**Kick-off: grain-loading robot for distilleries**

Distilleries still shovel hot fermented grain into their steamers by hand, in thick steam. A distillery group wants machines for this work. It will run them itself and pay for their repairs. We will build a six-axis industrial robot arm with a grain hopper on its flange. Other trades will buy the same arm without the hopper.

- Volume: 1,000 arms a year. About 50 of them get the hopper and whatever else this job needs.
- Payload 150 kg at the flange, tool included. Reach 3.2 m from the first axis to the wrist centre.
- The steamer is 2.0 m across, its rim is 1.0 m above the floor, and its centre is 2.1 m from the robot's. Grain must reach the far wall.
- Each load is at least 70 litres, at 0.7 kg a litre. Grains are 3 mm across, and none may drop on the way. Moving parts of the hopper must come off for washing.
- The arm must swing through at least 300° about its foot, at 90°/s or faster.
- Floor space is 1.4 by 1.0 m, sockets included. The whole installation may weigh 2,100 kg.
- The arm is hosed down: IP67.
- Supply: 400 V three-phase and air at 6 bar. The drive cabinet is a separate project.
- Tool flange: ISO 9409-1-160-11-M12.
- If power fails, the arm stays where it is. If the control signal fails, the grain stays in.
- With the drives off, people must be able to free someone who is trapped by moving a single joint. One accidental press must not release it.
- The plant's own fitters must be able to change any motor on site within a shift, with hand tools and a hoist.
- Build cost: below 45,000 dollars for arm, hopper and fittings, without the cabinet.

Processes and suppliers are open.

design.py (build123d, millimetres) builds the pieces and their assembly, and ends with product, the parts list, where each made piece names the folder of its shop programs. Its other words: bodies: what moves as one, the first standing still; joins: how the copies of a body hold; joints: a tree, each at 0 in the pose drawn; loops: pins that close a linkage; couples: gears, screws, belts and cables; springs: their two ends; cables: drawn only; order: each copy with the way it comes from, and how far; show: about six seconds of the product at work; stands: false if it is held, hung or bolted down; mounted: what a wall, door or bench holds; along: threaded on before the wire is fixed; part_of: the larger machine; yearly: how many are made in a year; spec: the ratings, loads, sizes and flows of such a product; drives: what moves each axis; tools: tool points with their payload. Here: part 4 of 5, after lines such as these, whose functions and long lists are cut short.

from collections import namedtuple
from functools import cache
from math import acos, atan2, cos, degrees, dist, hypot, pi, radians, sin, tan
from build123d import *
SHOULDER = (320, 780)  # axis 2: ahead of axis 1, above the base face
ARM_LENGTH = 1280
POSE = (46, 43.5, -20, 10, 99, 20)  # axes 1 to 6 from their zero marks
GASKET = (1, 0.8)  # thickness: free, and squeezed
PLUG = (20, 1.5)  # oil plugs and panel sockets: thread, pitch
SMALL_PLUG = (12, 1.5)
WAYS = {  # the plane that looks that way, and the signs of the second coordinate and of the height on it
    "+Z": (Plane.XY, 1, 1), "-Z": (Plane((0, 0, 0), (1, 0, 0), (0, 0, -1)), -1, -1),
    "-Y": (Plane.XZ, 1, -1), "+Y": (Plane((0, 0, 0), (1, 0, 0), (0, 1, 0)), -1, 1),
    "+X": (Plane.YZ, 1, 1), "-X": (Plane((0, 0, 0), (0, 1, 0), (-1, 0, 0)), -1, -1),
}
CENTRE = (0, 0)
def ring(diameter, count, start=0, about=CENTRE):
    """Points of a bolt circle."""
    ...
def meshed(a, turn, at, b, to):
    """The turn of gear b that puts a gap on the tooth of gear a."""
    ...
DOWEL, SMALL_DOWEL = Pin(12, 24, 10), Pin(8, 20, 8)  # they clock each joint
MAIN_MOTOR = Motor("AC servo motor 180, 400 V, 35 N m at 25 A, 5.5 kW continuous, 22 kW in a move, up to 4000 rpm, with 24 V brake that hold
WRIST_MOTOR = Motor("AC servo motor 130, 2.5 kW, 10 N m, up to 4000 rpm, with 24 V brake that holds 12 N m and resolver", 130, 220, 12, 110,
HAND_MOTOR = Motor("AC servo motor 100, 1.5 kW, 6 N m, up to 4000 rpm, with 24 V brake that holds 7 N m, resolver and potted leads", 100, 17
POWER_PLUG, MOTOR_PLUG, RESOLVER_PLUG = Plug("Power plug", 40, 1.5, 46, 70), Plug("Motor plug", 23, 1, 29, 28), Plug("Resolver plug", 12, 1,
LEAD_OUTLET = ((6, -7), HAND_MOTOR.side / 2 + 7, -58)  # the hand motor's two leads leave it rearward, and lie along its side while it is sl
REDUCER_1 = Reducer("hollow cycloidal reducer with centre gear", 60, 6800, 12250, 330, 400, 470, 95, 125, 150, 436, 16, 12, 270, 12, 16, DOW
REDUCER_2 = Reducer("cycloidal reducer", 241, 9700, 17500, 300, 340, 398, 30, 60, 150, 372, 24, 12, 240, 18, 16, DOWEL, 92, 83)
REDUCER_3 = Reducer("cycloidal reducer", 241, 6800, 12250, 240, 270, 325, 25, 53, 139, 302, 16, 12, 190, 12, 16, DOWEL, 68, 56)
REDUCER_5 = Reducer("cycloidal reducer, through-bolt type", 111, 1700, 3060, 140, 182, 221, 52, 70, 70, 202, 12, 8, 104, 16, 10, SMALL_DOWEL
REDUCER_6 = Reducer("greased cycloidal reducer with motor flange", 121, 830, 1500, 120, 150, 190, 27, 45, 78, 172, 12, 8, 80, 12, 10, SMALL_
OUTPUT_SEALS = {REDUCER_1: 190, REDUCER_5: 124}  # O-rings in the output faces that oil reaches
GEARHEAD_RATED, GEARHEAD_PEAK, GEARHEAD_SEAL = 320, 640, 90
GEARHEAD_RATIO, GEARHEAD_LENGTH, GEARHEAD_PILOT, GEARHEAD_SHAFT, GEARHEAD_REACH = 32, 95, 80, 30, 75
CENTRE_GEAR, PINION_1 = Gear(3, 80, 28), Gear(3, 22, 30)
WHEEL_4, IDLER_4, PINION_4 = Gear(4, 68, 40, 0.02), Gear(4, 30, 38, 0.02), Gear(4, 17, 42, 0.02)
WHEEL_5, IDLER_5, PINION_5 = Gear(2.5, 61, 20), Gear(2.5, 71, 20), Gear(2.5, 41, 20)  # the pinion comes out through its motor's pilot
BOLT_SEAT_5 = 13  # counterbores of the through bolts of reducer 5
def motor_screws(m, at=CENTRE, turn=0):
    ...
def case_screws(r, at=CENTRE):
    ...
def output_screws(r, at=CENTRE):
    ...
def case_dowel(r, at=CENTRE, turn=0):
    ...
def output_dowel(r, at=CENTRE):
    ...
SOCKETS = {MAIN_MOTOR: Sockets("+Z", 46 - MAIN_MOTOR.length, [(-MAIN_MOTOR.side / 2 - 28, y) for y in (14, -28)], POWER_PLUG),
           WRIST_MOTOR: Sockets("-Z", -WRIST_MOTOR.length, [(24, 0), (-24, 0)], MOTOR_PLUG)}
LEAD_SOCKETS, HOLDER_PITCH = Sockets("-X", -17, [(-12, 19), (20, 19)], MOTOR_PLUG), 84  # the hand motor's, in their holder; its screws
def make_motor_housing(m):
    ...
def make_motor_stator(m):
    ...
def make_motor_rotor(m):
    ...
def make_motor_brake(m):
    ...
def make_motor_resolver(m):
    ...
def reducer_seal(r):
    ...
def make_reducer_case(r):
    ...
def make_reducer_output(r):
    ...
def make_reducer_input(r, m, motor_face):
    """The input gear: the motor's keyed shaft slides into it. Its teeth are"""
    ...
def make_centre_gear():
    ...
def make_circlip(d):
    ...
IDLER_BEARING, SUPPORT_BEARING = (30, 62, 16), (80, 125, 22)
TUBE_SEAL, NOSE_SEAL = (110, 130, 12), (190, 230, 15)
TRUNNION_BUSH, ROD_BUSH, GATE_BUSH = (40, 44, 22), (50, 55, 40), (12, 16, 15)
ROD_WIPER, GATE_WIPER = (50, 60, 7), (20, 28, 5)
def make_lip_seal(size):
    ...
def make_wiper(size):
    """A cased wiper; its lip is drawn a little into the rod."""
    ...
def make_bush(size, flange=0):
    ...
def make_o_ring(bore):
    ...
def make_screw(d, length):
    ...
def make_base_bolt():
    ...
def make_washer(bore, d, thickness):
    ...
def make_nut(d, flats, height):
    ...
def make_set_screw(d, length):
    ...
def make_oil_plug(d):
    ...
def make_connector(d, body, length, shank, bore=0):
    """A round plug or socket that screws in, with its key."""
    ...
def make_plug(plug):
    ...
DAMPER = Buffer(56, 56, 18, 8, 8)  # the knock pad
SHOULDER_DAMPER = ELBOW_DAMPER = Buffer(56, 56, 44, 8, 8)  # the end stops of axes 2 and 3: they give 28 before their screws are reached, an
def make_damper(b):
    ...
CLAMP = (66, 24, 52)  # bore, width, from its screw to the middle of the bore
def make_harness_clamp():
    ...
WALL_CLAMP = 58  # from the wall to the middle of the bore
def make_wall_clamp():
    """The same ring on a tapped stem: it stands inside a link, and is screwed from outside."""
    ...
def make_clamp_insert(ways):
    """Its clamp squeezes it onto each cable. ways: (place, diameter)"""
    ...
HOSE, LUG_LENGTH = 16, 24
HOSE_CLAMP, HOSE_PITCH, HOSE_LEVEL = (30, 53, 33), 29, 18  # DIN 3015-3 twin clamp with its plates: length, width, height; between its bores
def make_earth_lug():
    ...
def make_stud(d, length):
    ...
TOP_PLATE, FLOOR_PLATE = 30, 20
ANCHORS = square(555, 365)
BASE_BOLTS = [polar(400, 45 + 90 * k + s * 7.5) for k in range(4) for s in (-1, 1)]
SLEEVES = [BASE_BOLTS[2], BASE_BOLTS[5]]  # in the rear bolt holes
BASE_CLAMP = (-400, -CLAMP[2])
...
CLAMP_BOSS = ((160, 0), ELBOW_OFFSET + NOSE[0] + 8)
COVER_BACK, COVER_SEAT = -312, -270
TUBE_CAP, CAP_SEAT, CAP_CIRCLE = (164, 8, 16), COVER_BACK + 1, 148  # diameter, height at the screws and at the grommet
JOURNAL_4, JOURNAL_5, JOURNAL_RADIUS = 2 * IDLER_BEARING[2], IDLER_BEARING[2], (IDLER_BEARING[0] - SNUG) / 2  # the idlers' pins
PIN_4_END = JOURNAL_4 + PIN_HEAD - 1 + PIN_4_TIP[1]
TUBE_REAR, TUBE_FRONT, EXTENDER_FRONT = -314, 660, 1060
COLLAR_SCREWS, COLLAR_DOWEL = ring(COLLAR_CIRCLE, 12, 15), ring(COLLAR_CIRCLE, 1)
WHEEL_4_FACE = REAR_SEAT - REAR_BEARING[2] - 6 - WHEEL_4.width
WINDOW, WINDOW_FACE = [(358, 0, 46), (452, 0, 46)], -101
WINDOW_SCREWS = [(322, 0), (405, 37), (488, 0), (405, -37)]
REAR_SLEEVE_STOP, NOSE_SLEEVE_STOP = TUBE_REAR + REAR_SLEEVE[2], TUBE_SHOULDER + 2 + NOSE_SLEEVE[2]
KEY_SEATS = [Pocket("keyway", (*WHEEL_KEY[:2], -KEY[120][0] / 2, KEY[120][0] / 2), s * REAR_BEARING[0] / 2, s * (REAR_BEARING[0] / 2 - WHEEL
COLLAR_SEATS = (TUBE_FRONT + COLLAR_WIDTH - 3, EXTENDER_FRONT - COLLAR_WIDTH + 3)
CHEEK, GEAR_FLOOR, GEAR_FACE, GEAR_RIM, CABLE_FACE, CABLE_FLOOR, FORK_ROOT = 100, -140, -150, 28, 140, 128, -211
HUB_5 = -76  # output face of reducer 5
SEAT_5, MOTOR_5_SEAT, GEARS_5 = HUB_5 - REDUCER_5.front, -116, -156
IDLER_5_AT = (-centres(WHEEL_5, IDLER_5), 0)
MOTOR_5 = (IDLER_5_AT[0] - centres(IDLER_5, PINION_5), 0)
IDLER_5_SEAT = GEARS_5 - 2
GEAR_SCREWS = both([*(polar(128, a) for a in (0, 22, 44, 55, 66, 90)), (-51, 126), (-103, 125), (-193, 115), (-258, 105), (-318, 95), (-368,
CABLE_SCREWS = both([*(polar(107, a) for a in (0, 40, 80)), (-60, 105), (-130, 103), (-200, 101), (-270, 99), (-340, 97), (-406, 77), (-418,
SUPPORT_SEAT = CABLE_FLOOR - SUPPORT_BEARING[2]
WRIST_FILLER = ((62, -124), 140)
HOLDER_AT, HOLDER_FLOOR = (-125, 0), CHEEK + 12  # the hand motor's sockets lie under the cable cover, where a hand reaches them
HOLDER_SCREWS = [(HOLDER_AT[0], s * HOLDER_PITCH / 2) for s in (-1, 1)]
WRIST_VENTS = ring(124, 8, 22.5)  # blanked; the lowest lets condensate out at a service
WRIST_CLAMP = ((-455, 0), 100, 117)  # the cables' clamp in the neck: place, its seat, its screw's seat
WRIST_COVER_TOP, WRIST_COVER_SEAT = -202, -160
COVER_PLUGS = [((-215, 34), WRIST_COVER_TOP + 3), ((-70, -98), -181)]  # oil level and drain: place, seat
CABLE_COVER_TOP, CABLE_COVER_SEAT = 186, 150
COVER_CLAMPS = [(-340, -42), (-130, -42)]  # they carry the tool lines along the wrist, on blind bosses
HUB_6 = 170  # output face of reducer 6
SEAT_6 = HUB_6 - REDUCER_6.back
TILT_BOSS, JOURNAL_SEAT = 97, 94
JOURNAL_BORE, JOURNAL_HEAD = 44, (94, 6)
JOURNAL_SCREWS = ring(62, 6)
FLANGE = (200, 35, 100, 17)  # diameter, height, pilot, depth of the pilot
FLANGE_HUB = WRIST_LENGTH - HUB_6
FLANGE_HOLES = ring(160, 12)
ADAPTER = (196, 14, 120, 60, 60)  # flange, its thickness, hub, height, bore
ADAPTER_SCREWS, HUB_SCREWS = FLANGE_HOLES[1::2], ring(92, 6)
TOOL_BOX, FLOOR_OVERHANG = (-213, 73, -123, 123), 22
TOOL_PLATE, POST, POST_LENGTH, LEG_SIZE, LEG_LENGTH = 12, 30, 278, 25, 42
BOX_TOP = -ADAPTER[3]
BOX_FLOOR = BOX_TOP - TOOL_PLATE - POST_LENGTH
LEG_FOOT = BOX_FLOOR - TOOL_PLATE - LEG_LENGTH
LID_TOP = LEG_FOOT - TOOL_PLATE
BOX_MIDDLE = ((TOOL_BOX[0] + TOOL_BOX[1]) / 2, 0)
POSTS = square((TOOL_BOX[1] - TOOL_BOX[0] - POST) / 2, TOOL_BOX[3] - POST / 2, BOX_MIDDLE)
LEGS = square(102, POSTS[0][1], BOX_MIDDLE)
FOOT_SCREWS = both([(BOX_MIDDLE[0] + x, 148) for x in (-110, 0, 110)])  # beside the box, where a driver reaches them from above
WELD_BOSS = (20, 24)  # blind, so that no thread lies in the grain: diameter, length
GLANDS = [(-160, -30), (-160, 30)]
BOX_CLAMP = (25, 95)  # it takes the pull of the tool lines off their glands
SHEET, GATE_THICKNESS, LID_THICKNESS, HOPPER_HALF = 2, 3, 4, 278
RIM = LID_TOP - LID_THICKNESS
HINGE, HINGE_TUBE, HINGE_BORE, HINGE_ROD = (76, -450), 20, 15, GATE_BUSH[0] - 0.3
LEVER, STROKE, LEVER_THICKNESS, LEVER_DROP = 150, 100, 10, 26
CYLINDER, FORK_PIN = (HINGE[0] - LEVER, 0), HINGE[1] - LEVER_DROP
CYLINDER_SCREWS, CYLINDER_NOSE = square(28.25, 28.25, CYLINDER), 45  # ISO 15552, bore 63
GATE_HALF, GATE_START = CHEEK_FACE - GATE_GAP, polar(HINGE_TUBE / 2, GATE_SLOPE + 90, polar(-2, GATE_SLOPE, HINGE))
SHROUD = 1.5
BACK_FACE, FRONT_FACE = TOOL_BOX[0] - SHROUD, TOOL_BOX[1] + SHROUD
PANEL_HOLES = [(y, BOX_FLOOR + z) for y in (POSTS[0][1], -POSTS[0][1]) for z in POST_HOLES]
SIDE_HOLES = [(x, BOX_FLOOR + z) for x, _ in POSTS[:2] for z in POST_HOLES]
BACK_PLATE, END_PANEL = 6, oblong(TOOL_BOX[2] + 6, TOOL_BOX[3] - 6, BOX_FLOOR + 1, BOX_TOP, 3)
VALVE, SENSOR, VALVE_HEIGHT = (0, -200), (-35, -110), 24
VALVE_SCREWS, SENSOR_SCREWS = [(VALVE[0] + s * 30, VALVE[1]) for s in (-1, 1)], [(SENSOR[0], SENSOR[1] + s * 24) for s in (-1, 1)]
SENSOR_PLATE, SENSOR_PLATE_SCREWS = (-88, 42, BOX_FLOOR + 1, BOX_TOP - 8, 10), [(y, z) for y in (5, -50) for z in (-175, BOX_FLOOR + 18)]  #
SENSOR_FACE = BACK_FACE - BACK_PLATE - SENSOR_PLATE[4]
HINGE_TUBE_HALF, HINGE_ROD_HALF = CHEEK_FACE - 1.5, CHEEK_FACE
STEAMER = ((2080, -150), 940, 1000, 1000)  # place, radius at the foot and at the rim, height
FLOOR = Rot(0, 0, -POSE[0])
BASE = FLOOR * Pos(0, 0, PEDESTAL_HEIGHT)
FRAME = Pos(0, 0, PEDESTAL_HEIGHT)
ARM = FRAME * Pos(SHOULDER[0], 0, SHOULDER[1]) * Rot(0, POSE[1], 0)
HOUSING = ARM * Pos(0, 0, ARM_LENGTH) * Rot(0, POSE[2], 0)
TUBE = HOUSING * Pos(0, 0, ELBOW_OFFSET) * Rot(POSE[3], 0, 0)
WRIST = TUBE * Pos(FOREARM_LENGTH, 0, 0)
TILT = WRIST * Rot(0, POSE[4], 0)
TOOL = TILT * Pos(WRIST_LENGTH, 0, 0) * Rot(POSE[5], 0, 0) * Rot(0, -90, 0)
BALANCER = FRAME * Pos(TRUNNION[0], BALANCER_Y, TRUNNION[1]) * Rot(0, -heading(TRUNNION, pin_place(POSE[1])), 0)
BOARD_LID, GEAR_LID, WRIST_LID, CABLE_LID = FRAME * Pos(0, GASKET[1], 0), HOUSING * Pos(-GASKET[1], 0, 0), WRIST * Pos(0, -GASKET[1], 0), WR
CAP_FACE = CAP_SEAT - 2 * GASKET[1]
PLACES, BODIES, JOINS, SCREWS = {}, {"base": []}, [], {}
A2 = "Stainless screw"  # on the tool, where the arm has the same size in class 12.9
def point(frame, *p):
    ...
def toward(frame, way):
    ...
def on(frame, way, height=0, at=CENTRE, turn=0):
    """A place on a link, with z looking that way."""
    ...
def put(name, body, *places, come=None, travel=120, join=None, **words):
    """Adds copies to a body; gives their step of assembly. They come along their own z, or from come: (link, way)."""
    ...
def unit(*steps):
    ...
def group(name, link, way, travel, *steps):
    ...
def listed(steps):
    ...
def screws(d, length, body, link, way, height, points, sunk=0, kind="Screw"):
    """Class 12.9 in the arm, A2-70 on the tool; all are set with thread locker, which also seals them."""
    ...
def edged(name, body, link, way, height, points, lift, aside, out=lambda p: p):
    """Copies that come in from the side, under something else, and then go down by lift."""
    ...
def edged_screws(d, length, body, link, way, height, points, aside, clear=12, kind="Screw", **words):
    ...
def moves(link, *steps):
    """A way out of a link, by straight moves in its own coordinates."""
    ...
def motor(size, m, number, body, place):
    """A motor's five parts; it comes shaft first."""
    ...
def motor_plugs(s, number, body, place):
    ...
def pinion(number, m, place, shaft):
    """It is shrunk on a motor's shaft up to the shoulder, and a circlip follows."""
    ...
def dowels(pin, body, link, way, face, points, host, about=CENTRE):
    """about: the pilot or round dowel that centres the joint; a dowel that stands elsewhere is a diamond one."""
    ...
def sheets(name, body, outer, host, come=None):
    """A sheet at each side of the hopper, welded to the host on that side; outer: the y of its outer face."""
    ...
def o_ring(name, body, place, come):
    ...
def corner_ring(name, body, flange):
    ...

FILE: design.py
def bearing(name, inner, outer, place, come, seat, journal=None):
    """Without a journal to be pressed on, the inner ring is clamped."""
    return unit(put(f"{name} outer ring", outer, place, come=come, join=(seat, "press")), put(f"{name} inner ring", inner, place, join=journal and (journal, "press")))


def buffer(name, b, length, body, link, way, seat, at):
    return [put(name, body, on(link, way, seat, at), travel=20), screws(b.screw, length, body, link, way, seat + WAYS[way][2] * b.floor, [at], b.height - b.floor)]


def insert(name, body, host, place):
    return put(name, body, place, travel=30, join=(host["put"][0], "clamp"))


def clamp(name, place, body, link, at, height, turn=0):
    host = put("Harness clamp", body, on(link, "+Z", height, at, turn), travel=30)
    return [host, insert(name, body, host, place), screws(8, 16, body, link, "+Z", height + 6, [at])]


def wall_clamp(name, place, body, link, at, seat, outside, length, *way_out):
    host = put("Wall clamp", body, on(link, "-Y", seat, at, 90 * (link is WRIST)))
    label = host["put"][0].lower()
    return [{"group": label, "steps": [host, insert(name, body, host, place)]}, {"put": ["@" + label], "path": moves(link, *way_out)}, screws(8, length, body, link, "+Y", outside, [at])]


def main_drive(number, r, link, fixed, moving, next_link, hub, seat, at, turn=0):
    """Reducer and motor of axis 2 or 3, in line across the fixed link."""
    case, place, on_arm = on(link, "-Y", hub, at, turn), on(link, "-Y", seat, at, turn), ELBOW if number == 3 else CENTRE
    return [dowels(r.pin, fixed, link, "-Y", hub + r.back, case_dowel(r, at, turn), fixed.capitalize(), at),
            o_ring(f"Reducer {number} O-ring", fixed, on(link, "+Y", hub + r.back, at), (link, "-Y")),
            unit(put(f"Reducer {number} case", fixed, case, travel=200), put(f"Reducer {number} output", moving, on(next_link, "-Y", hub, on_arm)), put(f"Reducer {number} input", f"rotor {number}", case)),
            screws(12, 50 - 5 * (number == 3), fixed, link, "-Y", hub + r.front, case_screws(r, at)),
            dowels(r.pin, moving, next_link, "-Y", hub, output_dowel(r, on_arm), f"Reducer {number} output", on_arm),
            *group(f"motor {number}", link, "+Y", 120, motor("Main", MAIN_MOTOR, number, fixed, place), o_ring("Main motor O-ring", fixed, place, (link, "-Y"))),
            screws(12, 35, fixed, link, "+Y", seat + MAIN_MOTOR.flange, motor_screws(MAIN_MOTOR, at)), *motor_plugs(SOCKETS[MAIN_MOTOR], number, fixed, place)]


Stop = namedtuple("Stop", "body at way")


def stops(body, link, *points):
    """Points on a link; a fourth entry is the way that the cable runs there."""
    return [Stop(body, Vector(point(link, *p[:3])), Vector(toward(link, p[3])) if len(p) > 3 else None) for p in points]


def aimed(route):
    """Where no way is given, a cable runs along the circle through its neighbours."""
    way = lambda a, b, c: ((b - a) * (c - b).length ** 2 + (c - b) * (b - a).length ** 2).normalized()
    return [s if s.way else s._replace(way=way(route[k - 1].at, s.at, route[k + 1].at)) for k, s in enumerate(route)]


def across(route, side):
    """A place at each stop of a bundle, with z along it and x carried on from the side at its start."""
    side, places = Vector(side), []
    for s in aimed(route):
        side = (side - s.way * side.dot(s.way)).normalized()
        places.append(Plane(s.at, side, s.way).location)
    return places


def lane(route, u, v, side=toward(BASE, "+Y")):
    """One cable's line in a bundle."""
    return [s._replace(at=Vector(point(place, u, v, 0))) for s, place in zip(aimed(route), across(route, side))]


CLAMP_AXIS, ARM_INSIDE = CLAMP[0] / 2 + 5, ARM_Y[0] - ARM_WALL
CLAMP_AT = (CLAMP_BOSS[0][0] + CLAMP[2], 0, CLAMP_BOSS[1] + CLAMP_AXIS)
TRUNK = [*stops("base", BASE, (BASE_CLAMP[0], 0, SEAT_DEPTH + CLAMP_AXIS, "+X"), (-95, 0, 42, "+X"), (0, 0, DECK[0] + 5, "+Z")),
         *stops("frame", FRAME, (0, 0, CABLE_TUBE[4], "+Z"), (60, -75, 485), (FRAME_CLAMP[0][0] + CLAMP[2], FRAME_CLAMP[0][1], FRAME_CLAMP[1] + CLAMP_AXIS, "-Y"), (175, -350, 545)),
         *stops("lower arm", ARM, (5, -355, -85), (45, -283, 130, (0.1, 0.2, 1)), *((x, ARM_INSIDE - WALL_CLAMP, z, "+Z") for x, z in ARM_CLAMPS), (15, -285, 1130, (0, -0.3, 1)), (20, -350, 1310)),
         *stops("arm housing", HOUSING, (140, -335, 215), (200, -170, 355), (*CLAMP_AT, "+Y"))]
RISER, SHOULDER_LOOP, IN_ARM = 4, 5, 9  # stops of the trunk up to the top of the cable tube, up to where the resolver cables join it, and up to the lower arm's first clamp
TRUNK_PLACES = across(TRUNK, toward(BASE, "+Y"))
POWER_LANES = {1: (-24, 5), 2: (24, 5), 3: (0, -2), 4: (13, -4), 5: (-13, -4), 6: (-9, -14)}
RESOLVER_LANES = {3: (20, 3), 4: (14, -13), 5: (0, -14), 6: (7, -13)}
AIR_LANE, TOOL_LANE, BUS_LANE, BRAKE_LANE, EARTH_LANE = (8.5, 12), (-9, 12), (13, -13), (2.5, -15), (0, 21)
POWER_WAYS = [(at, MAIN_CABLE if n < 4 else WRIST_CABLE) for n, at in POWER_LANES.items()]
BASE_WAYS = [*POWER_WAYS, (AIR_LANE, HOSE), (TOOL_LANE, HOSE), (BUS_LANE, BUS_CABLE), (BRAKE_LANE, BRAKE_CABLE), (EARTH_LANE, EARTH_LEAD)]
ARM_WAYS = [*POWER_WAYS[2:], (AIR_LANE, HOSE), (TOOL_LANE, HOSE), *((at, RESOLVER_CABLE) for at in RESOLVER_LANES.values())]

# The cables of motors 5 and 6 pass behind the gear case, hang in a loop there, and run along axis 4 from the cap to their clamp in the wrist.
GROMMET_4 = CAP_FACE - TUBE_CAP[2]
WRIST_RUN = [*stops("arm housing", HOUSING, (150, 130, 335), (-80, 175, 290), (-265, 200, 308), (-355, 195, 205), (-340, 180, 50), (-365, 100, -15), (-425, 30, 50), (-425, 5, 155), (GROMMET_4 - 4, *AXIS_4, "+X")),
             *stops("forearm", TUBE, (TUBE_FRONT, 0, 0, "+X")), *stops("forearm", WRIST, (WRIST_CLAMP[0][0], WRIST_CLAMP[1] - WALL_CLAMP, 0, "+X"))]
WRIST_WAYS = [((-7, 0), WRIST_CABLE), ((0, 10), RESOLVER_CABLE), ((7, 0), WRIST_CABLE), ((0, -10), RESOLVER_CABLE)]  # power and resolver of motor 5, then of motor 6
WRIST_SIDE = toward(HOUSING, "+Z")
*_, CAP_PLACE, _, NECK_PLACE = across(WRIST_RUN, WRIST_SIDE)
LEAD_WAYS = [((x, 0), d) for x, d in zip(LEAD_OUTLET[0], (WRIST_CABLE, RESOLVER_CABLE))]
JOURNAL_MOUTH = on(TILT, "+Y", CABLE_FLOOR + JOURNAL_HEAD[1], turn=-90)

# The tool lines sag under the forearm, so that axis 4 can wind them on, and two clamps carry them along the wrist.
# A loop beside the box pays out as axes 5 and 6 turn, and ends in a clamp on the box.
HOSE_CLAMPS = [*(("forearm", on(CABLE_LID, "+Y", CABLE_COVER_TOP, p)) for p in COVER_CLAMPS), ("hand", on(TOOL, "+Z", BOX_TOP, BOX_CLAMP, 180))]
SAG = [*stops("arm housing", HOUSING, (345, 160, 195, (0.8, 0, -1))), *stops("forearm", TUBE, (500, 149, -138), (689, 149, -191), (879, 156, -208), (1075, 180, -155, (1, 0.15, 0.55)))]
TOOL_LOOP = [*stops("forearm", WRIST, (-35, 222, -135, (-0.1, 0.2, -1))), *stops("tilt", TOOL, (-110, 205, -100), (-70, 200, -205), (15, 195, -210)), *stops("hand", TOOL, (120, 170, -95, (0.1, -0.7, 0.7)))]
GLAND_LOOP = stops("hand", TOOL, (-55, 108, -19, (-1, 0.1, 0.6)))
SAG_SIDE, LOOP_SIDE, GLAND_SIDE = toward(TUBE, "-Z"), toward(WRIST, "-Z"), toward(TOOL, "-Y")
TIES = [(route[k].body, across(route, side)[k]) for route, side, k in ((SAG, SAG_SIDE, 3), (TOOL_LOOP, LOOP_SIDE, 0), (TOOL_LOOP, LOOP_SIDE, 4), (GLAND_LOOP, GLAND_SIDE, 0))]

WHEEL_4_TURN = 180 + POSE[3]
IDLER_4_TURN = meshed(WHEEL_4, WHEEL_4_TURN, AXIS_4, IDLER_4, IDLER_4_AT)
PINION_4_TURN = meshed(IDLER_4, IDLER_4_TURN, IDLER_4_AT, PINION_4, PINION_4_AT)
IDLER_5_TURN = meshed(PINION_5, 0, MOTOR_5, IDLER_5, IDLER_5_AT)
WHEEL_5_TURN = meshed(IDLER_5, IDLER_5_TURN, IDLER_5_AT, WHEEL_5, CENTRE)
CENTRE_GEAR_TURN = meshed(PINION_1, MOTOR_1_TURN, MOTOR_1, CENTRE_GEAR, CENTRE)
MOTOR_PLACES = {1: on(FRAME, "-Z", MOTOR_1_SEAT, MOTOR_1, MOTOR_1_TURN), 4: on(HOUSING, "-X", GEARHEAD_SEAT + GEARHEAD_LENGTH, PINION_4_AT), 5: on(WRIST, "-Y", MOTOR_5_SEAT, MOTOR_5),
                6: on(TILT, "+X", HUB_6 - REDUCER_6.length, turn=-90)}
HOLDER = on(WRIST, "+Y", HOLDER_FLOOR, HOLDER_AT)
ELBOW_PLACE = on(BASE, "-Z", DECK[0], DRAIN_1, 180)
GEARS_1 = DECK[1] + REDUCER_1.length + 6
BOARD_LEVEL = BOARD_FACE - STANDOFF
BOARD_POSTS = board_holes(MEASURING_BOARD) + board_holes(BRAKE_BOARD)
PANEL_FACE = PANEL_X - PANEL[4]
O_RINGS = {"Main motor O-ring": MAIN_MOTOR.seal, "Wrist motor O-ring": WRIST_MOTOR.seal, "Hand motor O-ring": HAND_MOTOR.seal, "Gearbox O-ring": GEARHEAD_SEAL, "Tube O-ring": CABLE_TUBE[1],
           "Output 1 O-ring": OUTPUT_SEALS[REDUCER_1], "Output 5 O-ring": OUTPUT_SEALS[REDUCER_5], "Reducer 5 O-ring": REDUCER_5.pilot, **{f"Reducer {n} O-ring": reducer_seal(r) for n, r in ((1, REDUCER_1), (2, REDUCER_2), (3, REDUCER_3))}}
STOP_PIN_SET_SCREW = (10, 16)
ANCHOR_LENGTH = 75  # over the floor; the 170 that are bonded into the concrete are left off

# ---------------------------------------------------------------- order of assembly
ORDER = listed([
    put("Floor plate", "base", FLOOR),
    put("Pedestal wall", "base", on(FLOOR, "+Z", FLOOR_PLATE), join=("Floor plate-1", "weld")),
    put("Pedestal wall", "base", on(FLOOR, "+Z", FLOOR_PLATE, turn=180), travel=400, join=("Floor plate-1", "weld")),
    put("Top plate", "base", on(FLOOR, "+Z", PLATE_TOP - TOP_PLATE), join=("Pedestal wall-1", "weld")),
    put("Anchor stud", "base", *(on(FLOOR, "+Z", ANCHOR_LENGTH, p) for p in ANCHORS), travel=30),
    edged("Anchor washer", "base", FLOOR, "+Z", FLOOR_PLATE, ANCHORS, 70, 150),
    edged("Anchor nut", "base", FLOOR, "+Z", FLOOR_PLATE + 3, ANCHORS, 70, 150),
    put("Guide sleeve", "base", *(on(BASE, "+Z", -SLEEVE[3], p) for p in SLEEVES), travel=30),
    clamp("Base insert", TRUNK_PLACES[0], "base", BASE, BASE_CLAMP, SEAT_DEPTH, 90),
    group("turntable", FRAME, "+Z", 100,
          put("Frame", "frame", FRAME),
          put("Blanking screw", "frame", *(on(FRAME, "-Y", SEAT_2 + 3, p) for p in FRAME_VENTS), travel=15),
          put("Stop pin", "frame", on(FRAME, "+Z", STOP_PIN_MOUTH, STOP_PIN_AT), come=(FRAME, "-Z")),
          put("Stop pin screw", "frame", on(FRAME, "+X", STOP_PIN_AT[0] + STOP_PIN / 2 - DIMPLE + STOP_PIN_SET_SCREW[1], (0, STOP_PIN_MOUTH + STOP_PIN_SCREW)), travel=30),
          dowels(DOWEL, "frame", FRAME, "-Z", FRAME_FOOT, case_dowel(REDUCER_1), "Frame"),
          o_ring("Reducer 1 O-ring", "frame", on(FRAME, "+Z", FRAME_FOOT), (FRAME, "-Z")),
          unit(put("Reducer 1 case", "frame", on(FRAME, "-Z", DECK[1])), put("Reducer 1 output", "base", on(BASE, "-Z", DECK[1])),
               put("Centre gear", "centre gear", on(FRAME, "+Z", GEARS_1, turn=CENTRE_GEAR_TURN))),
          screws(12, 50, "frame", FRAME, "-Z", DECK[1] + REDUCER_1.front, case_screws(REDUCER_1)),
          dowels(DOWEL, "base", BASE, "-Z", DECK[1], output_dowel(REDUCER_1), "Reducer 1 output"),
          o_ring("Output 1 O-ring", "base", on(BASE, "-Z", DECK[1]), (BASE, "-Z")),
          put("Base", "base", BASE, come=(BASE, "-Z"), travel=200),
          screws(16, 55, "base", BASE, "-Z", DECK[0], output_screws(REDUCER_1)),
          group("cable tube", BASE, "-Z", 420, put("Cable tube", "base", on(BASE, "+Z", DECK[0])), corner_ring("Tube O-ring", "base", on(BASE, "+Z", DECK[0]))),
          put("Earth lug", "base", on(BASE, "-Z", DECK[0], EARTH, EARTH_TURN), travel=20),
          screws(6, 12, "base", BASE, "-Z", DECK[0] - 1, [EARTH]),
          screws(6, 20, "base", BASE, "-Z", DECK[0] - CABLE_TUBE[3], TUBE_SCREWS),
          put("Drain elbow", "base", ELBOW_PLACE, travel=30),
          put("Tube seal", "frame", on(FRAME, "+Z", SEAL_1 - TUBE_SEAL[2]), travel=40, join=("Frame-1", "press"))),
    edged("Base washer", "base", BASE, "+Z", FOOT_TOP, BASE_BOLTS, 75, 450),
    edged("Base bolt", "base", BASE, "+Z", FOOT_TOP + 4, BASE_BOLTS, 145, 450),
    put("Oil plug", "base", on(BASE, "+X", NECK_PLUG[1], NECK_PLUG[0]), travel=30),
    group("connector panel", BASE, "-X", 60,
          put("Connector panel", "base", on(BASE, "+X", PANEL_FACE)),
          *(put(name, "base", on(BASE, "-X", PANEL_FACE, at), travel=40) for name, at in (("Power socket", POWER_SOCKET), ("Wrist socket", WRIST_SOCKET))),
          screws(4, 10, "base", BASE, "-X", PANEL_FACE - 4, POWER_SCREWS),
          put("Signal socket", "base", *(on(BASE, "-X", PANEL_FACE, p) for p in ROUND_SOCKETS[:2]), travel=30),
          put("Drain valve", "base", on(BASE, "-X", PANEL_FACE, DRAIN_OUTLET), travel=30),
          put("Air inlet", "base", on(BASE, "-X", PANEL_FACE, ROUND_SOCKETS[2]), travel=30)),
    screws(6, 16, "base", BASE, "-X", PANEL_FACE, PANEL_SCREWS),
    put("Base hatch", "base", on(BASE, "+Z", HATCH_TOP), travel=20),
    screws(6, 12, "base", BASE, "+Z", HATCH_TOP + HATCH_THICKNESS, HATCH_SCREWS),
    group("motor 1", FRAME, "+Z", 120, motor("Main", MAIN_MOTOR, 1, "frame", MOTOR_PLACES[1]), o_ring("Main motor O-ring", "frame", MOTOR_PLACES[1], (FRAME, "-Z")),
          pinion(1, MAIN_MOTOR, MOTOR_PLACES[1], "Main motor rotor-1")),
    screws(12, 35, "frame", FRAME, "+Z", MOTOR_1_SEAT + MAIN_MOTOR.flange, motor_screws(MAIN_MOTOR, MOTOR_1, MOTOR_1_TURN)),
    motor_plugs(SOCKETS[MAIN_MOTOR], 1, "frame", MOTOR_PLACES[1]),
    put("Oil plug", "frame", on(FRAME, "+Z", ROOF[1], FILLER_1), travel=30),
    *(buffer("Shoulder damper", SHOULDER_DAMPER, 20, "frame", FRAME, "-X", seat, at) for at, seat in DAMPERS_2),
    clamp("Arm insert", TRUNK_PLACES[SHOULDER_LOOP], "frame", FRAME, *FRAME_CLAMP),
    put("Small oil plug", "frame", *(on(FRAME, "+Y", seat, at) for at, seat in ((FILLER_2, MOTOR_2_SEAT), DRAIN_2, LEVEL_1)), travel=16),
    main_drive(2, REDUCER_2, FRAME, "frame", "lower arm", ARM, HUB_2, MOTOR_2_SEAT, SHOULDER),
    *(put(name, "frame", on(FRAME, "-Y", SEAT_2 + 3, p), travel=30, join=("Frame-1", "press")) for name, p in zip(("Signal grommet", "Brake grommet"), CABLE_HOLES)),
    put("Battery", "frame", on(FRAME, "+Y", SEAT_2 + 19, BATTERY), travel=280),
    screws(5, 10, "frame", FRAME, "+Y", SEAT_2 + 22, BATTERY_SCREWS),
    put("Board gasket", "frame", on(FRAME, "-Y", BOARD_FACE + GASKET[0]), come=(FRAME, "+Y"), travel=20),
    group("board cover", BOARD_LID, "+Y", 60,
          put("Board cover", "frame", on(BOARD_LID, "-Y", BOARD_FACE + COVER_THICKNESS)),
          put("Light pipe", "frame", on(BOARD_LID, "+Y", BOARD_FACE + COVER_THICKNESS, LAMP_PLACE), travel=20, join=("Board cover-1", "press")),
          put("Standoff", "frame", *(on(BOARD_LID, "-Y", BOARD_FACE, p) for p in BOARD_POSTS), travel=20),
          put("Sealing washer", "frame", *(on(BOARD_LID, "+Y", BOARD_FACE + COVER_THICKNESS, p) for p in BOARD_POSTS), travel=10),
          screws(3, 8, "frame", BOARD_LID, "+Y", BOARD_FACE + COVER_THICKNESS + GASKET[1], BOARD_POSTS),
          put("Measuring board", "frame", on(BOARD_LID, "-Y", BOARD_LEVEL, MEASURING_BOARD[0]), travel=20),
          group("brake board", BOARD_LID, "-Y", 30, put("Brake board", "frame", on(BOARD_LID, "+Y", BOARD_LEVEL - BOARD_THICKNESS, BRAKE_BOARD[0])),
                put("Brake button", "frame", *(on(BOARD_LID, "+Y", BOARD_LEVEL, p) for p in BUTTON_PLACES), travel=10, join=("Brake board-1", "solder"))),
          screws(3, 8, "frame", BOARD_LID, "-Y", BOARD_LEVEL - BOARD_THICKNESS, BOARD_POSTS)),
    screws(6, 12, "frame", BOARD_LID, "+Y", BOARD_FACE + COVER_THICKNESS, BOARD_SCREWS),
    group("lower arm", ARM, "-Y", 200,
          put("Lower arm", "lower arm", ARM),
          put("Link sleeve", "lower arm", on(ARM, "-Y", BALANCER_Y + BALL_HALF, BALANCER_PIN), path=moves(ARM, (0, -LINK_SLEEVE, 0), (-200, 0, 0)), join=("Lower arm-1", "press")),
          *(wall_clamp("Arm insert", TRUNK_PLACES[IN_ARM + k], "lower arm", ARM, (x, z), ARM_INSIDE, ARM_Y[0], 25, (u - x, -46 - 6 * k, 0), (0, 0, k * ARM_LENGTH - z), (0, -300, 0))
            for k, ((x, z), u) in enumerate(zip(ARM_CLAMPS, (42, 15)))),
          *(buffer("Elbow damper", ELBOW_DAMPER, 20, "lower arm", ARM, way, s * STOP_3[2], DAMPER_3) for way, s in (("-X", -1), ("+X", 1)))),
    screws(16, 55, "lower arm", ARM, "-Y", HUB_2 - WEB, output_screws(REDUCER_2)),
    buffer("Damper", DAMPER, 20, "lower arm", ARM, "+X", ARM_DAMPER[1], ARM_DAMPER[0]),
    group("balancer", BALANCER, "+Z", 350,  # a press holds the springs down until it is pinned
          put("Balancer housing", "balancer", BALANCER),
          group("rod guide", BALANCER, "+X", 300,
                put("Rod guide", "balancer", on(BALANCER, "+X", CAN[5]), join=("Balancer housing-1", "press")),
                *(put("Rod bush", "balancer", on(BALANCER, way, x), travel=50, join=("Rod guide-1", "press")) for way, x in (("+X", CAN[5] + GUIDE_FLANGE[1] - ROD_WIPER[2]), ("-X", GUIDE_END))),
                put("Rod wiper", "balancer", on(BALANCER, "+X", CAN[5] + GUIDE_FLANGE[1]), travel=20, join=("Rod guide-1", "press"))),
          put("Blanking screw", "balancer", *(on(BALANCER, "+X", CAN_VENT_TOP, p) for p in CAN_VENTS), travel=15),
          *(put("Trunnion bush", "balancer", on(BALANCER, way, s * TRUNNION_FACE), travel=40, join=("Balancer housing-1", "press")) for way, s in (("-Y", -1), ("+Y", 1))),
          *(put(name, "balancer", on(BALANCER, "+X", PISTON_FACE), come=(BALANCER, "-X"), travel=540) for name in SPRINGS),
          group("piston", BALANCER, "-X", 680,
                put("Piston rod", "balancer rod", on(BALANCER, "+X", PISTON_FACE)),
                put("Piston", "balancer rod", on(BALANCER, "+X", PISTON_BACK), come=(BALANCER, "-X"), travel=30),
                screws(20, 60, "balancer rod", BALANCER, "-X", PISTON_BACK, [CENTRE])),
          unit(put("Rod end", "balancer rod", BALANCER * Pos(REACH, 0, 0), come=(BALANCER, "+X"), travel=60),
               put("Rod end ball", "lower arm", on(ARM, "-Y", BALANCER_Y, BALANCER_PIN))),
          put("Balancer cover", "balancer", on(BALANCER, "-X", CAN[3]), travel=30),
          screws(8, 25, "balancer", BALANCER, "-X", CAN[3] - CAN_COVER, CAN_SCREWS)),
    *(step for way, s in (("-Y", -1), ("+Y", 1)) for step in (
        put("Trunnion pin", "frame", on(FRAME, way, trunnion_seat(s), TRUNNION), travel=90, join=("Frame-1", "press")), screws(6, 20, "frame", FRAME, way, ear_faces(s)[1], TRUNNION_SCREWS))),
    put("Link pin", "lower arm", on(ARM, "-Y", LINK_SEAT, BALANCER_PIN), travel=200, join=("Lower arm-1", "press")),
    screws(6, 20, "lower arm", ARM, "-Y", LINK_SEAT - PIN_FLANGE[1], LINK_SCREWS),
    screws(16, 180, "lower arm", ARM, "-Y", LINK_SEAT - PIN_FLANGE[1], [BALANCER_PIN]),
    put("Balancer cap", "balancer", on(BALANCER, "-X", CAN[3] - CAN_COVER), travel=20, join=("Balancer cover-1", "press")),
    group("upper arm", HOUSING, "+Y", 100,
          put("Arm housing", "arm housing", HOUSING),
          bearing("Front bearing", "forearm", "arm housing", on(HOUSING, "+X", FRONT_SEAT, AXIS_4), (HOUSING, "+X"), "Arm housing-1", "Tube shaft-1"),
          put("Nose seal", "arm housing", on(HOUSING, "+X", NOSE[1] - NOSE_SEAL[2], AXIS_4), travel=30, join=("Arm housing-1", "press")),
          group("tube shaft", TUBE, "+X", 600,
                put("Tube shaft", "forearm", TUBE),
                put("Nose sleeve", "forearm", on(TUBE, "-X", NOSE_SLEEVE_STOP), travel=600, join=("Tube shaft-1", "press")),
                put("Rear sleeve", "forearm", on(TUBE, "-X", REAR_SLEEVE_STOP), travel=40, join=("Tube shaft-1", "press"))),
          bearing("Rear bearing", "forearm", "arm housing", on(HOUSING, "-X", REAR_SEAT, AXIS_4), (HOUSING, "-X"), "Arm housing-1", "Tube shaft-1"),
          *(put("Wheel key", "forearm", on(TUBE, way, seat.floor), path=[[12 * v for v in toward(TUBE, way)], [140 * v for v in toward(TUBE, "-X")]]) for way, seat in zip(("-Y", "+Y"), KEY_SEATS)),
          put("Wheel 4", "forearm", on(HOUSING, "+X", WHEEL_4_FACE, AXIS_4, WHEEL_4_TURN), come=(HOUSING, "-X"), travel=140, join=("Tube shaft-1", "press")),
          put("Lock nut", "forearm", on(TUBE, "-X", WHEEL_4_FACE)),
          group("idler 4", HOUSING, "-X", 80,
                put("Idler 4", "idler 4", on(HOUSING, "-X", IDLER_4_SEAT + 4, IDLER_4_AT, IDLER_4_TURN)),
                *(bearing("Idler bearing", "arm housing", "idler 4", on(HOUSING, "-X", IDLER_4_SEAT - k * IDLER_BEARING[2], IDLER_4_AT), (HOUSING, "-X"), "Idler 4-1") for k in range(2)),
                put("Idler pin 4", "arm housing", on(HOUSING, "-X", IDLER_4_SEAT, PIN_4_AT, ECCENTRIC_TURN), travel=60)),

          screws(10, 60, "arm housing", HOUSING, "-X", IDLER_4_SEAT - JOURNAL_4 - 1, [PIN_4_AT], PIN_4_END - JOURNAL_4),
          group("drive 4", HOUSING, "+X", 100,
                unit(put("Gearbox case", "arm housing", on(HOUSING, "-X", GEARHEAD_SEAT, PINION_4_AT)), put("Gearbox output", "pinion 4", on(HOUSING, "-X", GEARHEAD_SEAT, PINION_4_AT, PINION_4_TURN)),
                     put("Gearbox input", "rotor 4", on(HOUSING, "-X", GEARHEAD_SEAT, PINION_4_AT))),
                o_ring("Gearbox O-ring", "arm housing", on(HOUSING, "-X", GEARHEAD_SEAT, PINION_4_AT), (HOUSING, "-X")),
                put("Pinion 4", "pinion 4", on(HOUSING, "-X", GEARHEAD_SEAT - GEARHEAD_REACH + PINION_4.width, PINION_4_AT, PINION_4_TURN), travel=60, join=("Gearbox output-1", "press")),
                put("Circlip 30", "pinion 4", on(HOUSING, "-X", GEARHEAD_SEAT - GEARHEAD_REACH, PINION_4_AT), travel=20, join=("Gearbox output-1", "snap")),
                motor("Wrist", WRIST_MOTOR, 4, "arm housing", MOTOR_PLACES[4])),
          screws(8, 120, "arm housing", HOUSING, "+X", GEARHEAD_SEAT + GEARHEAD_LENGTH + WRIST_MOTOR.flange, motor_screws(WRIST_MOTOR, PINION_4_AT)),
          motor_plugs(SOCKETS[WRIST_MOTOR], 4, "arm housing", MOTOR_PLACES[4]),
          put("Small oil plug", "arm housing", *(on(HOUSING, "+X", CASE_BACK, p) for p in CASE_PLUGS), travel=20),
          *(dowels(DOWEL, "arm housing", HOUSING, "-X", CASE_FACE, [p], "Arm housing", CASE_DOWELS[1]) for p in CASE_DOWELS),
          put("Gear gasket", "arm housing", on(HOUSING, "+X", CASE_FACE - GASKET[0]), come=(HOUSING, "-X"), travel=90),
          put("Gear cover", "arm housing", GEAR_LID, come=(HOUSING, "-X"), travel=90),
          screws(8, 35, "arm housing", GEAR_LID, "-X", COVER_SEAT, CASE_SCREWS),
          put("Tube seal", "arm housing", on(GEAR_LID, "-X", CAP_SEAT + TUBE_SEAL[2], AXIS_4), travel=30, join=("Gear cover-1", "press")),
          put("Cap gasket", "arm housing", on(GEAR_LID, "-X", CAP_SEAT, AXIS_4), travel=20),
          put("Tube cap", "arm housing", on(HOUSING, "-X", CAP_FACE, AXIS_4), travel=20),
          screws(5, 20, "arm housing", HOUSING, "-X", CAP_FACE - TUBE_CAP[1], ring(CAP_CIRCLE, 6, 0, AXIS_4)),
          put("Cap grommet", "arm housing", CAP_PLACE * Pos(0, 0, 4) * Rot(180, 0, 0), travel=30, join=("Tube cap-1", "press")),
          main_drive(3, REDUCER_3, HOUSING, "arm housing", "lower arm", ARM, HUB_3, MOTOR_3_SEAT, CENTRE, 180),
          put("Small oil plug", "arm housing", on(HOUSING, "-Z", DRAIN_4[1], DRAIN_4[0]), travel=16),
          put("Small oil plug", "arm housing", on(HOUSING, "+X", PLUG_SEAT_3, (PLUG_3, 0)), travel=16),
          put("Small oil plug", "arm housing", on(HOUSING, "-Z", -PLUG_SEAT_3, (0, PLUG_3)), travel=16)),
    screws(16, 55, "lower arm", ARM, "-Y", HUB_3 - WEB, output_screws(REDUCER_3, ELBOW)),
    clamp("Arm insert", TRUNK_PLACES[-1], "arm housing", HOUSING, *CLAMP_BOSS),
    put("Tube gasket", "forearm", on(TUBE, "-Y", WINDOW_FACE), travel=20),
    put("Tube cover", "forearm", on(TUBE, "-Y", WINDOW_FACE - GASKET[1]), travel=20),
    screws(5, 10, "forearm", TUBE, "-Y", WINDOW_FACE - GASKET[1] - 3, WINDOW_SCREWS),
    dowels(SMALL_DOWEL, "forearm", TUBE, "+X", TUBE_FRONT, COLLAR_DOWEL, "Tube shaft"),
    put("Arm extender", "forearm", TUBE, come=(TUBE, "+X"), travel=40),
    edged_screws(12, 40, "forearm", TUBE, "+X", COLLAR_SEATS[0], COLLAR_SCREWS, 400),
    dowels(SMALL_DOWEL, "forearm", TUBE, "+X", EXTENDER_FRONT, COLLAR_DOWEL, "Arm extender"),
    group("wrist", TUBE, "+X", 40,
          put("Wrist housing", "forearm", WRIST),
          put("Blanking screw", "forearm", *(on(WRIST, "+X", FORK_ROOT, p) for p in WRIST_VENTS), travel=15),
          wall_clamp("Wrist insert", NECK_PLACE, "forearm", WRIST, *WRIST_CLAMP, 30, (0, -50, 0), (-130, 0, 0)),
          group("motor 5", WRIST, "+Y", 360, motor("Wrist", WRIST_MOTOR, 5, "forearm", MOTOR_PLACES[5]), o_ring("Wrist motor O-ring", "forearm", MOTOR_PLACES[5], (WRIST, "-Y")),
                pinion(5, WRIST_MOTOR, MOTOR_PLACES[5], "Wrist motor rotor-2")),
          screws(8, 25, "forearm", WRIST, "+Y", MOTOR_5_SEAT + WRIST_MOTOR.flange, motor_screws(WRIST_MOTOR, MOTOR_5)),
          put("Blanking screw", "forearm", *(on(WRIST, "-Y", GEAR_FLOOR, p) for p in motor_screws(WRIST_MOTOR, MOTOR_5)), travel=14),  # they keep the oil from the motor's screws
          group("tilt", WRIST, "+X", 320,
                put("Tilt housing", "tilt", TILT),
                dowels(SMALL_DOWEL, "tilt", TILT, "+X", SEAT_6, case_dowel(REDUCER_6), "Tilt housing"),
                group("drive 6", TILT, "+X", 240,
                      unit(put("Reducer 6 case", "tilt", on(TILT, "+X", HUB_6)), put("Reducer 6 output", "hand", on(TOOL, "-Z", FLANGE_HUB)),
                           put("Reducer 6 input", "rotor 6", on(TILT, "+X", HUB_6, turn=-90))),
                      group("motor 6", TILT, "-X", 120, motor("Hand", HAND_MOTOR, 6, "tilt", MOTOR_PLACES[6]), o_ring("Hand motor O-ring", "tilt", MOTOR_PLACES[6], (TILT, "+X"))),
                      screws(6, 20, "tilt", TILT, "-X", HUB_6 - REDUCER_6.length - HAND_MOTOR.flange, motor_screws(HAND_MOTOR))),
                screws(8, 30, "tilt", TILT, "+X", HUB_6 - REDUCER_6.front, case_screws(REDUCER_6)),
                dowels(SMALL_DOWEL, "hand", TOOL, "-Z", FLANGE_HUB, output_dowel(REDUCER_6), "Reducer 6 output"),
                put("Tool flange", "hand", TOOL, come=(TOOL, "-Z"), travel=30),
                screws(10, 30, "hand", TOOL, "-Z", FLANGE[3], output_screws(REDUCER_6))),
          dowels(SMALL_DOWEL, "forearm", WRIST, "-Y", SEAT_5, case_dowel(REDUCER_5), "Wrist housing"),
          group("reducer 5", WRIST, "-Y", 120,
                unit(put("Reducer 5 case", "forearm", on(WRIST, "+Y", HUB_5), come=(WRIST, "-Y")), put("Reducer 5 output", "tilt", on(TILT, "+Y", HUB_5)),
                     put("Reducer 5 input", "wheel 5", on(WRIST, "-Y", GEARS_5, turn=WHEEL_5_TURN))),
                dowels(SMALL_DOWEL, "tilt", TILT, "+Y", HUB_5, output_dowel(REDUCER_5), "Reducer 5 output"),
                corner_ring("Reducer 5 O-ring", "forearm", on(WRIST, "+Y", SEAT_5)), o_ring("Output 5 O-ring", "tilt", on(TILT, "+Y", HUB_5), (WRIST, "+Y"))),
          screws(8, 30, "forearm", WRIST, "-Y", HUB_5 - REDUCER_5.back, case_screws(REDUCER_5)),
          screws(10, 70, "tilt", TILT, "-Y", HUB_5 - REDUCER_5.length + BOLT_SEAT_5, output_screws(REDUCER_5)),
          bearing("Support bearing", "tilt", "forearm", on(WRIST, "+Y", SUPPORT_SEAT), (WRIST, "+Y"), "Wrist housing-1", "Support journal-1"),
          put("Support journal", "tilt", on(TILT, "+Y", JOURNAL_SEAT), travel=60),
          screws(6, 50, "tilt", TILT, "+Y", CABLE_FLOOR + JOURNAL_HEAD[1], JOURNAL_SCREWS),
          put("Journal grommet", "tilt", JOURNAL_MOUTH, travel=30, join=("Support journal-1", "press")),
          put("Lead holder", "forearm", HOLDER, travel=50),
          screws(5, 10, "forearm", WRIST, "+Y", HOLDER_FLOOR + 3, HOLDER_SCREWS),
          motor_plugs(SOCKETS[WRIST_MOTOR], 5, "forearm", MOTOR_PLACES[5]), motor_plugs(LEAD_SOCKETS, 6, "forearm", HOLDER),
          put("Wheel 5", "wheel 5", on(WRIST, "-Y", GEARS_5, turn=WHEEL_5_TURN), travel=40, join=("Reducer 5 input-1", "press")),
          put("Circlip 24", "wheel 5", on(WRIST, "-Y", GEARS_5 - WHEEL_5.width), travel=20, join=("Reducer 5 input-1", "snap")),
          group("idler 5", WRIST, "-Y", 50,
                put("Idler 5", "idler 5", on(WRIST, "-Y", GEARS_5, IDLER_5_AT, IDLER_5_TURN)),
                bearing("Idler bearing", "forearm", "idler 5", on(WRIST, "-Y", IDLER_5_SEAT, IDLER_5_AT), (WRIST, "-Y"), "Idler 5-1"),
                put("Idler pin 5", "forearm", on(WRIST, "-Y", IDLER_5_SEAT, IDLER_5_AT), travel=40)),
          screws(10, 35, "forearm", WRIST, "-Y", IDLER_5_SEAT - JOURNAL_5 + 5, [IDLER_5_AT]),
          put("Wrist gasket", "forearm", on(WRIST, "-Y", GEAR_FACE), travel=60),
          put("Wrist cover", "forearm", WRIST_LID, come=(WRIST, "-Y"), travel=60),
          screws(8, 25, "forearm", WRIST_LID, "-Y", WRIST_COVER_SEAT, GEAR_SCREWS),
          put("Small oil plug", "forearm", *(on(WRIST_LID, "-Y", seat, at) for at, seat in COVER_PLUGS), travel=40),
          put("Small oil plug", "forearm", on(WRIST, "+Z", WRIST_FILLER[1], WRIST_FILLER[0]), travel=20),
          put("Cable gasket", "forearm", on(WRIST, "+Y", CABLE_FACE), travel=40),
          put("Cable cover", "forearm", CABLE_LID, come=(WRIST, "+Y"), travel=40),
          screws(6, 20, "forearm", CABLE_LID, "+Y", CABLE_COVER_SEAT, CABLE_SCREWS),
          put("Hose clamp", "forearm", *(place for _, place in HOSE_CLAMPS[:2]), travel=20),
          screws(8, 45, "forearm", CABLE_LID, "+Y", CABLE_COVER_TOP + HOSE_CLAMP[2], COVER_CLAMPS)),
    edged_screws(12, 45, "forearm", TUBE, "-X", COLLAR_SEATS[1], COLLAR_SCREWS, 400),
    dowels(DOWEL, "hand", TOOL, "-Z", 0, FLANGE_HOLES[:1], "Tool flange"),
    put("Adapter", "hand", TOOL, come=(TOOL, "-Z"), travel=30),
    screws(12, 30, "hand", TOOL, "-Z", -ADAPTER[1], ADAPTER_SCREWS),
    group("box frame", TOOL, "-Z", 60,
          put("Box top", "hand", on(TOOL, "+Z", BOX_TOP - TOOL_PLATE)),
          put("Box post", "hand", *(on(TOOL, "+Z", BOX_FLOOR, p, 90 * k) for k, p in enumerate(POSTS)), come=(TOOL, "-Z"), travel=30),
          screws(8, 30, "hand", TOOL, "+Z", BOX_TOP, POSTS, kind=A2),
          put("Hose clamp", *HOSE_CLAMPS[2], travel=20),
          screws(8, 45, "hand", TOOL, "+Z", BOX_TOP + HOSE_CLAMP[2], [BOX_CLAMP]),
          put("Gland", "hand", *(on(TOOL, "+Z", BOX_TOP, p) for p in GLANDS), travel=20)),
    screws(10, 30, "hand", TOOL, "-Z", BOX_TOP - TOOL_PLATE, HUB_SCREWS, kind=A2),
    group("gate drive", TOOL, "-Z", 260,
          put("Box floor", "hand", on(TOOL, "+Z", BOX_FLOOR - TOOL_PLATE)),
          unit(put("Cylinder barrel", "hand", on(TOOL, "+Z", BOX_FLOOR, CYLINDER), travel=140), put("Cylinder rod", "gate rod", on(TOOL, "+Z", BOX_FLOOR, CYLINDER))),
          screws(8, 25, "hand", TOOL, "-Z", BOX_FLOOR - TOOL_PLATE, CYLINDER_SCREWS, kind=A2),
          put("Hopper leg", "hand", *(on(TOOL, "+Z", LEG_FOOT, p) for p in LEGS), come=(TOOL, "-Z"), travel=30),
          put("Hopper foot", "hand", *(on(TOOL, "+Z", LID_TOP, BOX_MIDDLE, turn) * Pos(-BOX_MIDDLE[0], 0, 0) for turn in (0, 180)), come=(TOOL, "-Z"), travel=30),
          screws(8, 65, "hand", TOOL, "+Z", BOX_FLOOR, LEGS)),
    screws(8, 30, "hand", TOOL, "-Z", BOX_FLOOR - TOOL_PLATE, POSTS, kind=A2),
    group("hopper", TOOL, "-Z", 90,
          put("Hopper shell", "hand", TOOL),
          sheets("Gable", "hand", HOPPER_HALF + SHEET, "Hopper shell-1"), sheets("Cheek", "hand", HOPPER_HALF, "Gable-{}", "+X"),
          sheets("Edge strip", "hand", HOPPER_HALF + SHEET, "Cheek-{}"), sheets("Rim strip", "hand", HOPPER_HALF + 2 * SHEET, "Gable-{}"),
          group("lid", TOOL, "+Z", 40,
                put("Hopper lid", "hand", TOOL, join=("Hopper shell-1", "weld")),
                put("Wiper seat", "hand", on(TOOL, "+Z", LID_TOP, CYLINDER), travel=20, join=("Hopper lid-1", "weld")),
                put("Weld boss", "hand", *(on(TOOL, "+Z", RIM - WELD_BOSS[1], p) for p in FOOT_SCREWS), come=(TOOL, "-Z"), travel=30, join=("Hopper lid-1", "weld"))),
          put("Gate wiper", "hand", on(TOOL, "-Z", RIM, CYLINDER), path=moves(TOOL, (0, 0, -60), (500, 0, 0)), join=("Wiper seat-1", "press"))),
    edged_screws(8, 30, "hand", TOOL, "+Z", LEG_FOOT, FOOT_SCREWS, 400, kind=A2, out=lambda p: (0, p[1])),
    {"group": "fork", "steps": [put("Rod fork", "gate rod", on(TOOL, "+Z", FORK_PIN, CYLINDER)),
                                put("Fork pin", "gate rod", on(TOOL, "-Y", 12, (CYLINDER[0], FORK_PIN)), travel=30, join=("Rod fork-1", "press"))]},
    {"put": ["@fork"], "path": moves(TOOL, (0, 0, -40), (500, 0, 0))},
    group("gate", TOOL, "+X", 320,
          put("Hinge tube", "gate", on(TOOL, "-Y", 0, HINGE)),
          put("Gate", "gate", TOOL, come=(TOOL, (1, 0, 1)), travel=30, join=("Hinge tube-1", "weld")),
          sheets("Gate wing", "gate", GATE_HALF, "Gate-1"),
          put("Gate lever", "gate", on(TOOL, "-Y", LEVER_THICKNESS / 2, HINGE), come=(TOOL, "-X"), travel=30, join=("Hinge tube-1", "weld")),
          *(put("Gate bush", "gate", on(TOOL, way, s * HINGE_TUBE_HALF, HINGE), travel=30, join=("Hinge tube-1", "press")) for way, s in (("-Y", -1), ("+Y", 1))),
          put("Hinge rod", "hand", on(TOOL, "-Y", 0, HINGE), travel=580)),
    *(screws(6, 16, "hand", TOOL, way, s * (HOPPER_HALF + SHEET), [HINGE]) for way, s in (("-Y", -1), ("+Y", 1))),
    *(step for way, s in (("-Y", -1), ("+Y", 1)) for step in (
        put("Box side", "hand", on(TOOL, "+Z", 0, BOX_MIDDLE, 90 + 90 * s) * Pos(-BOX_MIDDLE[0], 0, 0), come=(TOOL, way), travel=60), screws(5, 10, "hand", TOOL, way, s * (TOOL_BOX[3] + SHROUD), SIDE_HOLES, kind=A2))),
    group("back plate", TOOL, "-X", 50,
          put("Back plate", "hand", on(TOOL, "+X", BACK_FACE - BACK_PLATE)),
          put("Valve", "hand", on(TOOL, "+X", BACK_FACE, VALVE), travel=20),
          screws(4, 30, "hand", TOOL, "+X", BACK_FACE + VALVE_HEIGHT, VALVE_SCREWS),
          put("Sensor plate", "hand", on(TOOL, "+X", SENSOR_FACE), come=(TOOL, "-X"), travel=20),
          screws(5, 16, "hand", TOOL, "-X", SENSOR_FACE, SENSOR_PLATE_SCREWS),
          put("Pressure switch", "hand", on(TOOL, "-X", SENSOR_FACE, SENSOR), travel=20),
          screws(4, 10, "hand", TOOL, "-X", SENSOR_FACE - 3, SENSOR_SCREWS)),
    edged_screws(5, 16, "hand", TOOL, "-X", BACK_FACE - BACK_PLATE, PANEL_HOLES, 400, out=lambda p: (p[0], 0)),
    put("Box front", "hand", on(TOOL, "+X", FRONT_FACE), travel=30),
    screws(5, 10, "hand", TOOL, "+X", FRONT_FACE + SHROUD, PANEL_HOLES, kind=A2),
    *(put("Cable tie", *tie, in_place="tied") for tie in TIES),
    put("Steamer", "base", Pos(*STEAMER[0], 0), come=(FRAME, "-Z"), travel=400),  # it stands there already, and the arm swings over it
])
JOINS += [["Top plate-1", "Pedestal wall-2", "weld"], ["Pedestal wall-1", "Pedestal wall-2", "weld"],
          *([f"{side}-{n}", host, "weld"] for n in (1, 2) for side, host in (("Gable", "Hopper lid-1"), ("Cheek", "Hopper lid-1"), ("Cheek", "Hopper shell-1")))]


def copies(name, piece):
    return [place * piece for place in PLACES[name]]


if __name__ == "__main__":
    assembly = Compound(children=[
        *copies("Floor plate", make_floor_plate()),  # Floor plate
        *copies("Pedestal wall", make_pedestal_wall()),  # Pedestal wall
        *copies("Top plate", make_top_plate()),  # Top plate
        *copies("Anchor stud", make_stud(20, ANCHOR_LENGTH)),  # Anchor stud
        *copies("Anchor washer", make_washer(21, 37, 3)),  # Anchor washer
        *copies("Anchor nut", make_nut(20, 30, 18)),  # Anchor nut
        *copies("Guide sleeve", make_guide_sleeve()),  # Guide sleeve
        *copies("Harness clamp", make_harness_clamp()),  # Harness clamp
        *copies("Wall clamp", make_wall_clamp()),  # Wall clamp
        *copies("Base insert", make_clamp_insert(BASE_WAYS)),  # Base insert
        *copies("Arm insert", make_clamp_insert(ARM_WAYS)),  # Arm insert
        *copies("Wrist insert", make_clamp_insert(WRIST_WAYS)),  # Wrist insert
        *copies("Screw M8x16", make_screw(8, 16)),  # Screw M8x16
        *copies("Frame", make_frame()),  # Frame
        *copies("Blanking screw", make_set_screw(8, 10)),  # Blanking screw
        *copies("Stop pin", make_stop_pin()),  # Stop pin
        *copies("Stop pin screw", make_set_screw(*STOP_PIN_SET_SCREW)),  # Stop pin screw
        *copies("Reducer 1 O-ring", make_o_ring(O_RINGS["Reducer 1 O-ring"])),  # Reducer 1 O-ring
        *copies("Reducer 1 case", make_reducer_case(REDUCER_1)),  # Reducer 1 case
        *copies("Reducer 1 output", make_reducer_output(REDUCER_1)),  # Reducer 1 output
        *copies("Centre gear", make_centre_gear()),  # Centre gear
        *copies("Screw M12x50", make_screw(12, 50)),  # Screw M12x50
        *copies("Output 1 O-ring", make_o_ring(O_RINGS["Output 1 O-ring"])),  # Output 1 O-ring
        *copies("Base", make_base()),  # Base
        *copies("Screw M16x55", make_screw(16, 55)),  # Screw M16x55
        *copies("Cable tube", make_cable_tube()),  # Cable tube
        *copies("Tube O-ring", make_o_ring(O_RINGS["Tube O-ring"])),  # Tube O-ring
        *copies("Earth lug", make_earth_lug()),  # Earth lug
        *copies("Screw M6x12", make_screw(6, 12)),  # Screw M6x12
        *copies("Screw M6x20", make_screw(6, 20)),  # Screw M6x20
        *copies("Tube seal", make_lip_seal(TUBE_SEAL)),  # Tube seal
        *copies("Base washer", make_washer(25, 44, 4)),  # Base washer
        *copies("Base bolt", make_base_bolt()),  # Base bolt
        *copies("Oil plug", make_oil_plug(PLUG[0])),  # Oil plug
        *copies("Connector panel", make_connector_panel()),  # Connector panel
        *copies("Power socket", make_power_socket()),  # Power socket
        *copies("Wrist socket", make_power_socket()),  # Wrist socket
        *copies("Screw M4x10", make_screw(4, 10)),  # Screw M4x10
        *copies("Signal socket", make_connector(PLUG[0], 28, 30, 12)),  # Signal socket
        *copies("Air inlet", make_connector(PLUG[0], 26, 36, 12)),  # Air inlet
        *copies("Drain elbow", make_drain_elbow()),  # Drain elbow
        *copies("Drain valve", make_connector(SMALL_PLUG[0], 21, 28, 12)),  # Drain valve
        *copies("Base hatch", make_base_hatch()),  # Base hatch
        *copies("Main motor housing", make_motor_housing(MAIN_MOTOR)),  # Main motor housing
        *copies("Main motor stator", make_motor_stator(MAIN_MOTOR)),  # Main motor stator
        *copies("Main motor rotor", make_motor_rotor(MAIN_MOTOR)),  # Main motor rotor
        *copies("Main motor brake", make_motor_brake(MAIN_MOTOR)),  # Main motor brake
        *copies("Main motor resolver", make_motor_resolver(MAIN_MOTOR)),  # Main motor resolver
        *copies("Main motor O-ring", make_o_ring(O_RINGS["Main motor O-ring"])),  # Main motor O-ring
        *copies("Pinion 1", make_pinion_1()),  # Pinion 1
        *copies("Circlip 35", make_circlip(35)),  # Circlip 35
        *copies("Screw M12x35", make_screw(12, 35)),  # Screw M12x35
        *copies("Power plug", make_plug(POWER_PLUG)),  # Power plug
        *copies("Resolver plug", make_plug(RESOLVER_PLUG)),  # Resolver plug
        *copies("Shoulder damper", make_damper(SHOULDER_DAMPER)),  # Shoulder damper
        *copies("Damper", make_damper(DAMPER)),  # Damper
        *copies("Screw M8x20", make_screw(8, 20)),  # Screw M8x20
        *copies("Small oil plug", make_oil_plug(SMALL_PLUG[0])),  # Small oil plug
        *copies("Reducer 2 O-ring", make_o_ring(O_RINGS["Reducer 2 O-ring"])),  # Reducer 2 O-ring
        *copies("Reducer 2 case", make_reducer_case(REDUCER_2)),  # Reducer 2 case
        *copies("Reducer 2 output", make_reducer_output(REDUCER_2)),  # Reducer 2 output
        *copies("Reducer 2 input", make_reducer_input(REDUCER_2, MAIN_MOTOR, MOTOR_2_SEAT - HUB_2)),  # Reducer 2 input
        *copies("Signal grommet", make_grommet([(CENTRE, BUS_CABLE), *((at, RESOLVER_CABLE) for at in SIGNAL_WAYS)], 1.2)),  # Signal grommet
        *copies("Brake grommet", make_grommet([(CENTRE, BRAKE_CABLE)], 1.7)),  # Brake grommet
        *copies("Battery", make_battery()),  # Battery
        *copies("Screw M5x10", make_screw(5, 10)),  # Screw M5x10
        *copies("Board gasket", make_board_gasket()),  # Board gasket
        *copies("Board cover", make_board_cover()),  # Board cover
        *copies("Light pipe", make_light_pipe()),  # Light pipe
        *copies("Standoff", make_standoff()),  # Standoff
        *copies("Sealing washer", make_washer(3, 7, GASKET[0])),  # Sealing washer
        *copies("Screw M3x8", make_screw(3, 8)),  # Screw M3x8
        *copies("Measuring board", make_measuring_board()),  # Measuring board
        *copies("Brake board", make_brake_board()),  # Brake board
        *copies("Brake button", make_brake_button()),  # Brake button
        *copies("Lower arm", make_lower_arm()),  # Lower arm
        *copies("Elbow damper", make_damper(ELBOW_DAMPER)),  # Elbow damper
        *copies("Balancer housing", make_balancer_housing()),  # Balancer housing
        *copies("Rod guide", make_rod_guide()),  # Rod guide
        *copies("Rod bush", make_bush(ROD_BUSH)),  # Rod bush
        *copies("Rod wiper", make_wiper(ROD_WIPER)),  # Rod wiper
        *copies("Trunnion bush", make_bush(TRUNNION_BUSH, BUSH_FLANGE)),  # Trunnion bush
        *copies("Outer spring", make_outer_spring()),  # Outer spring
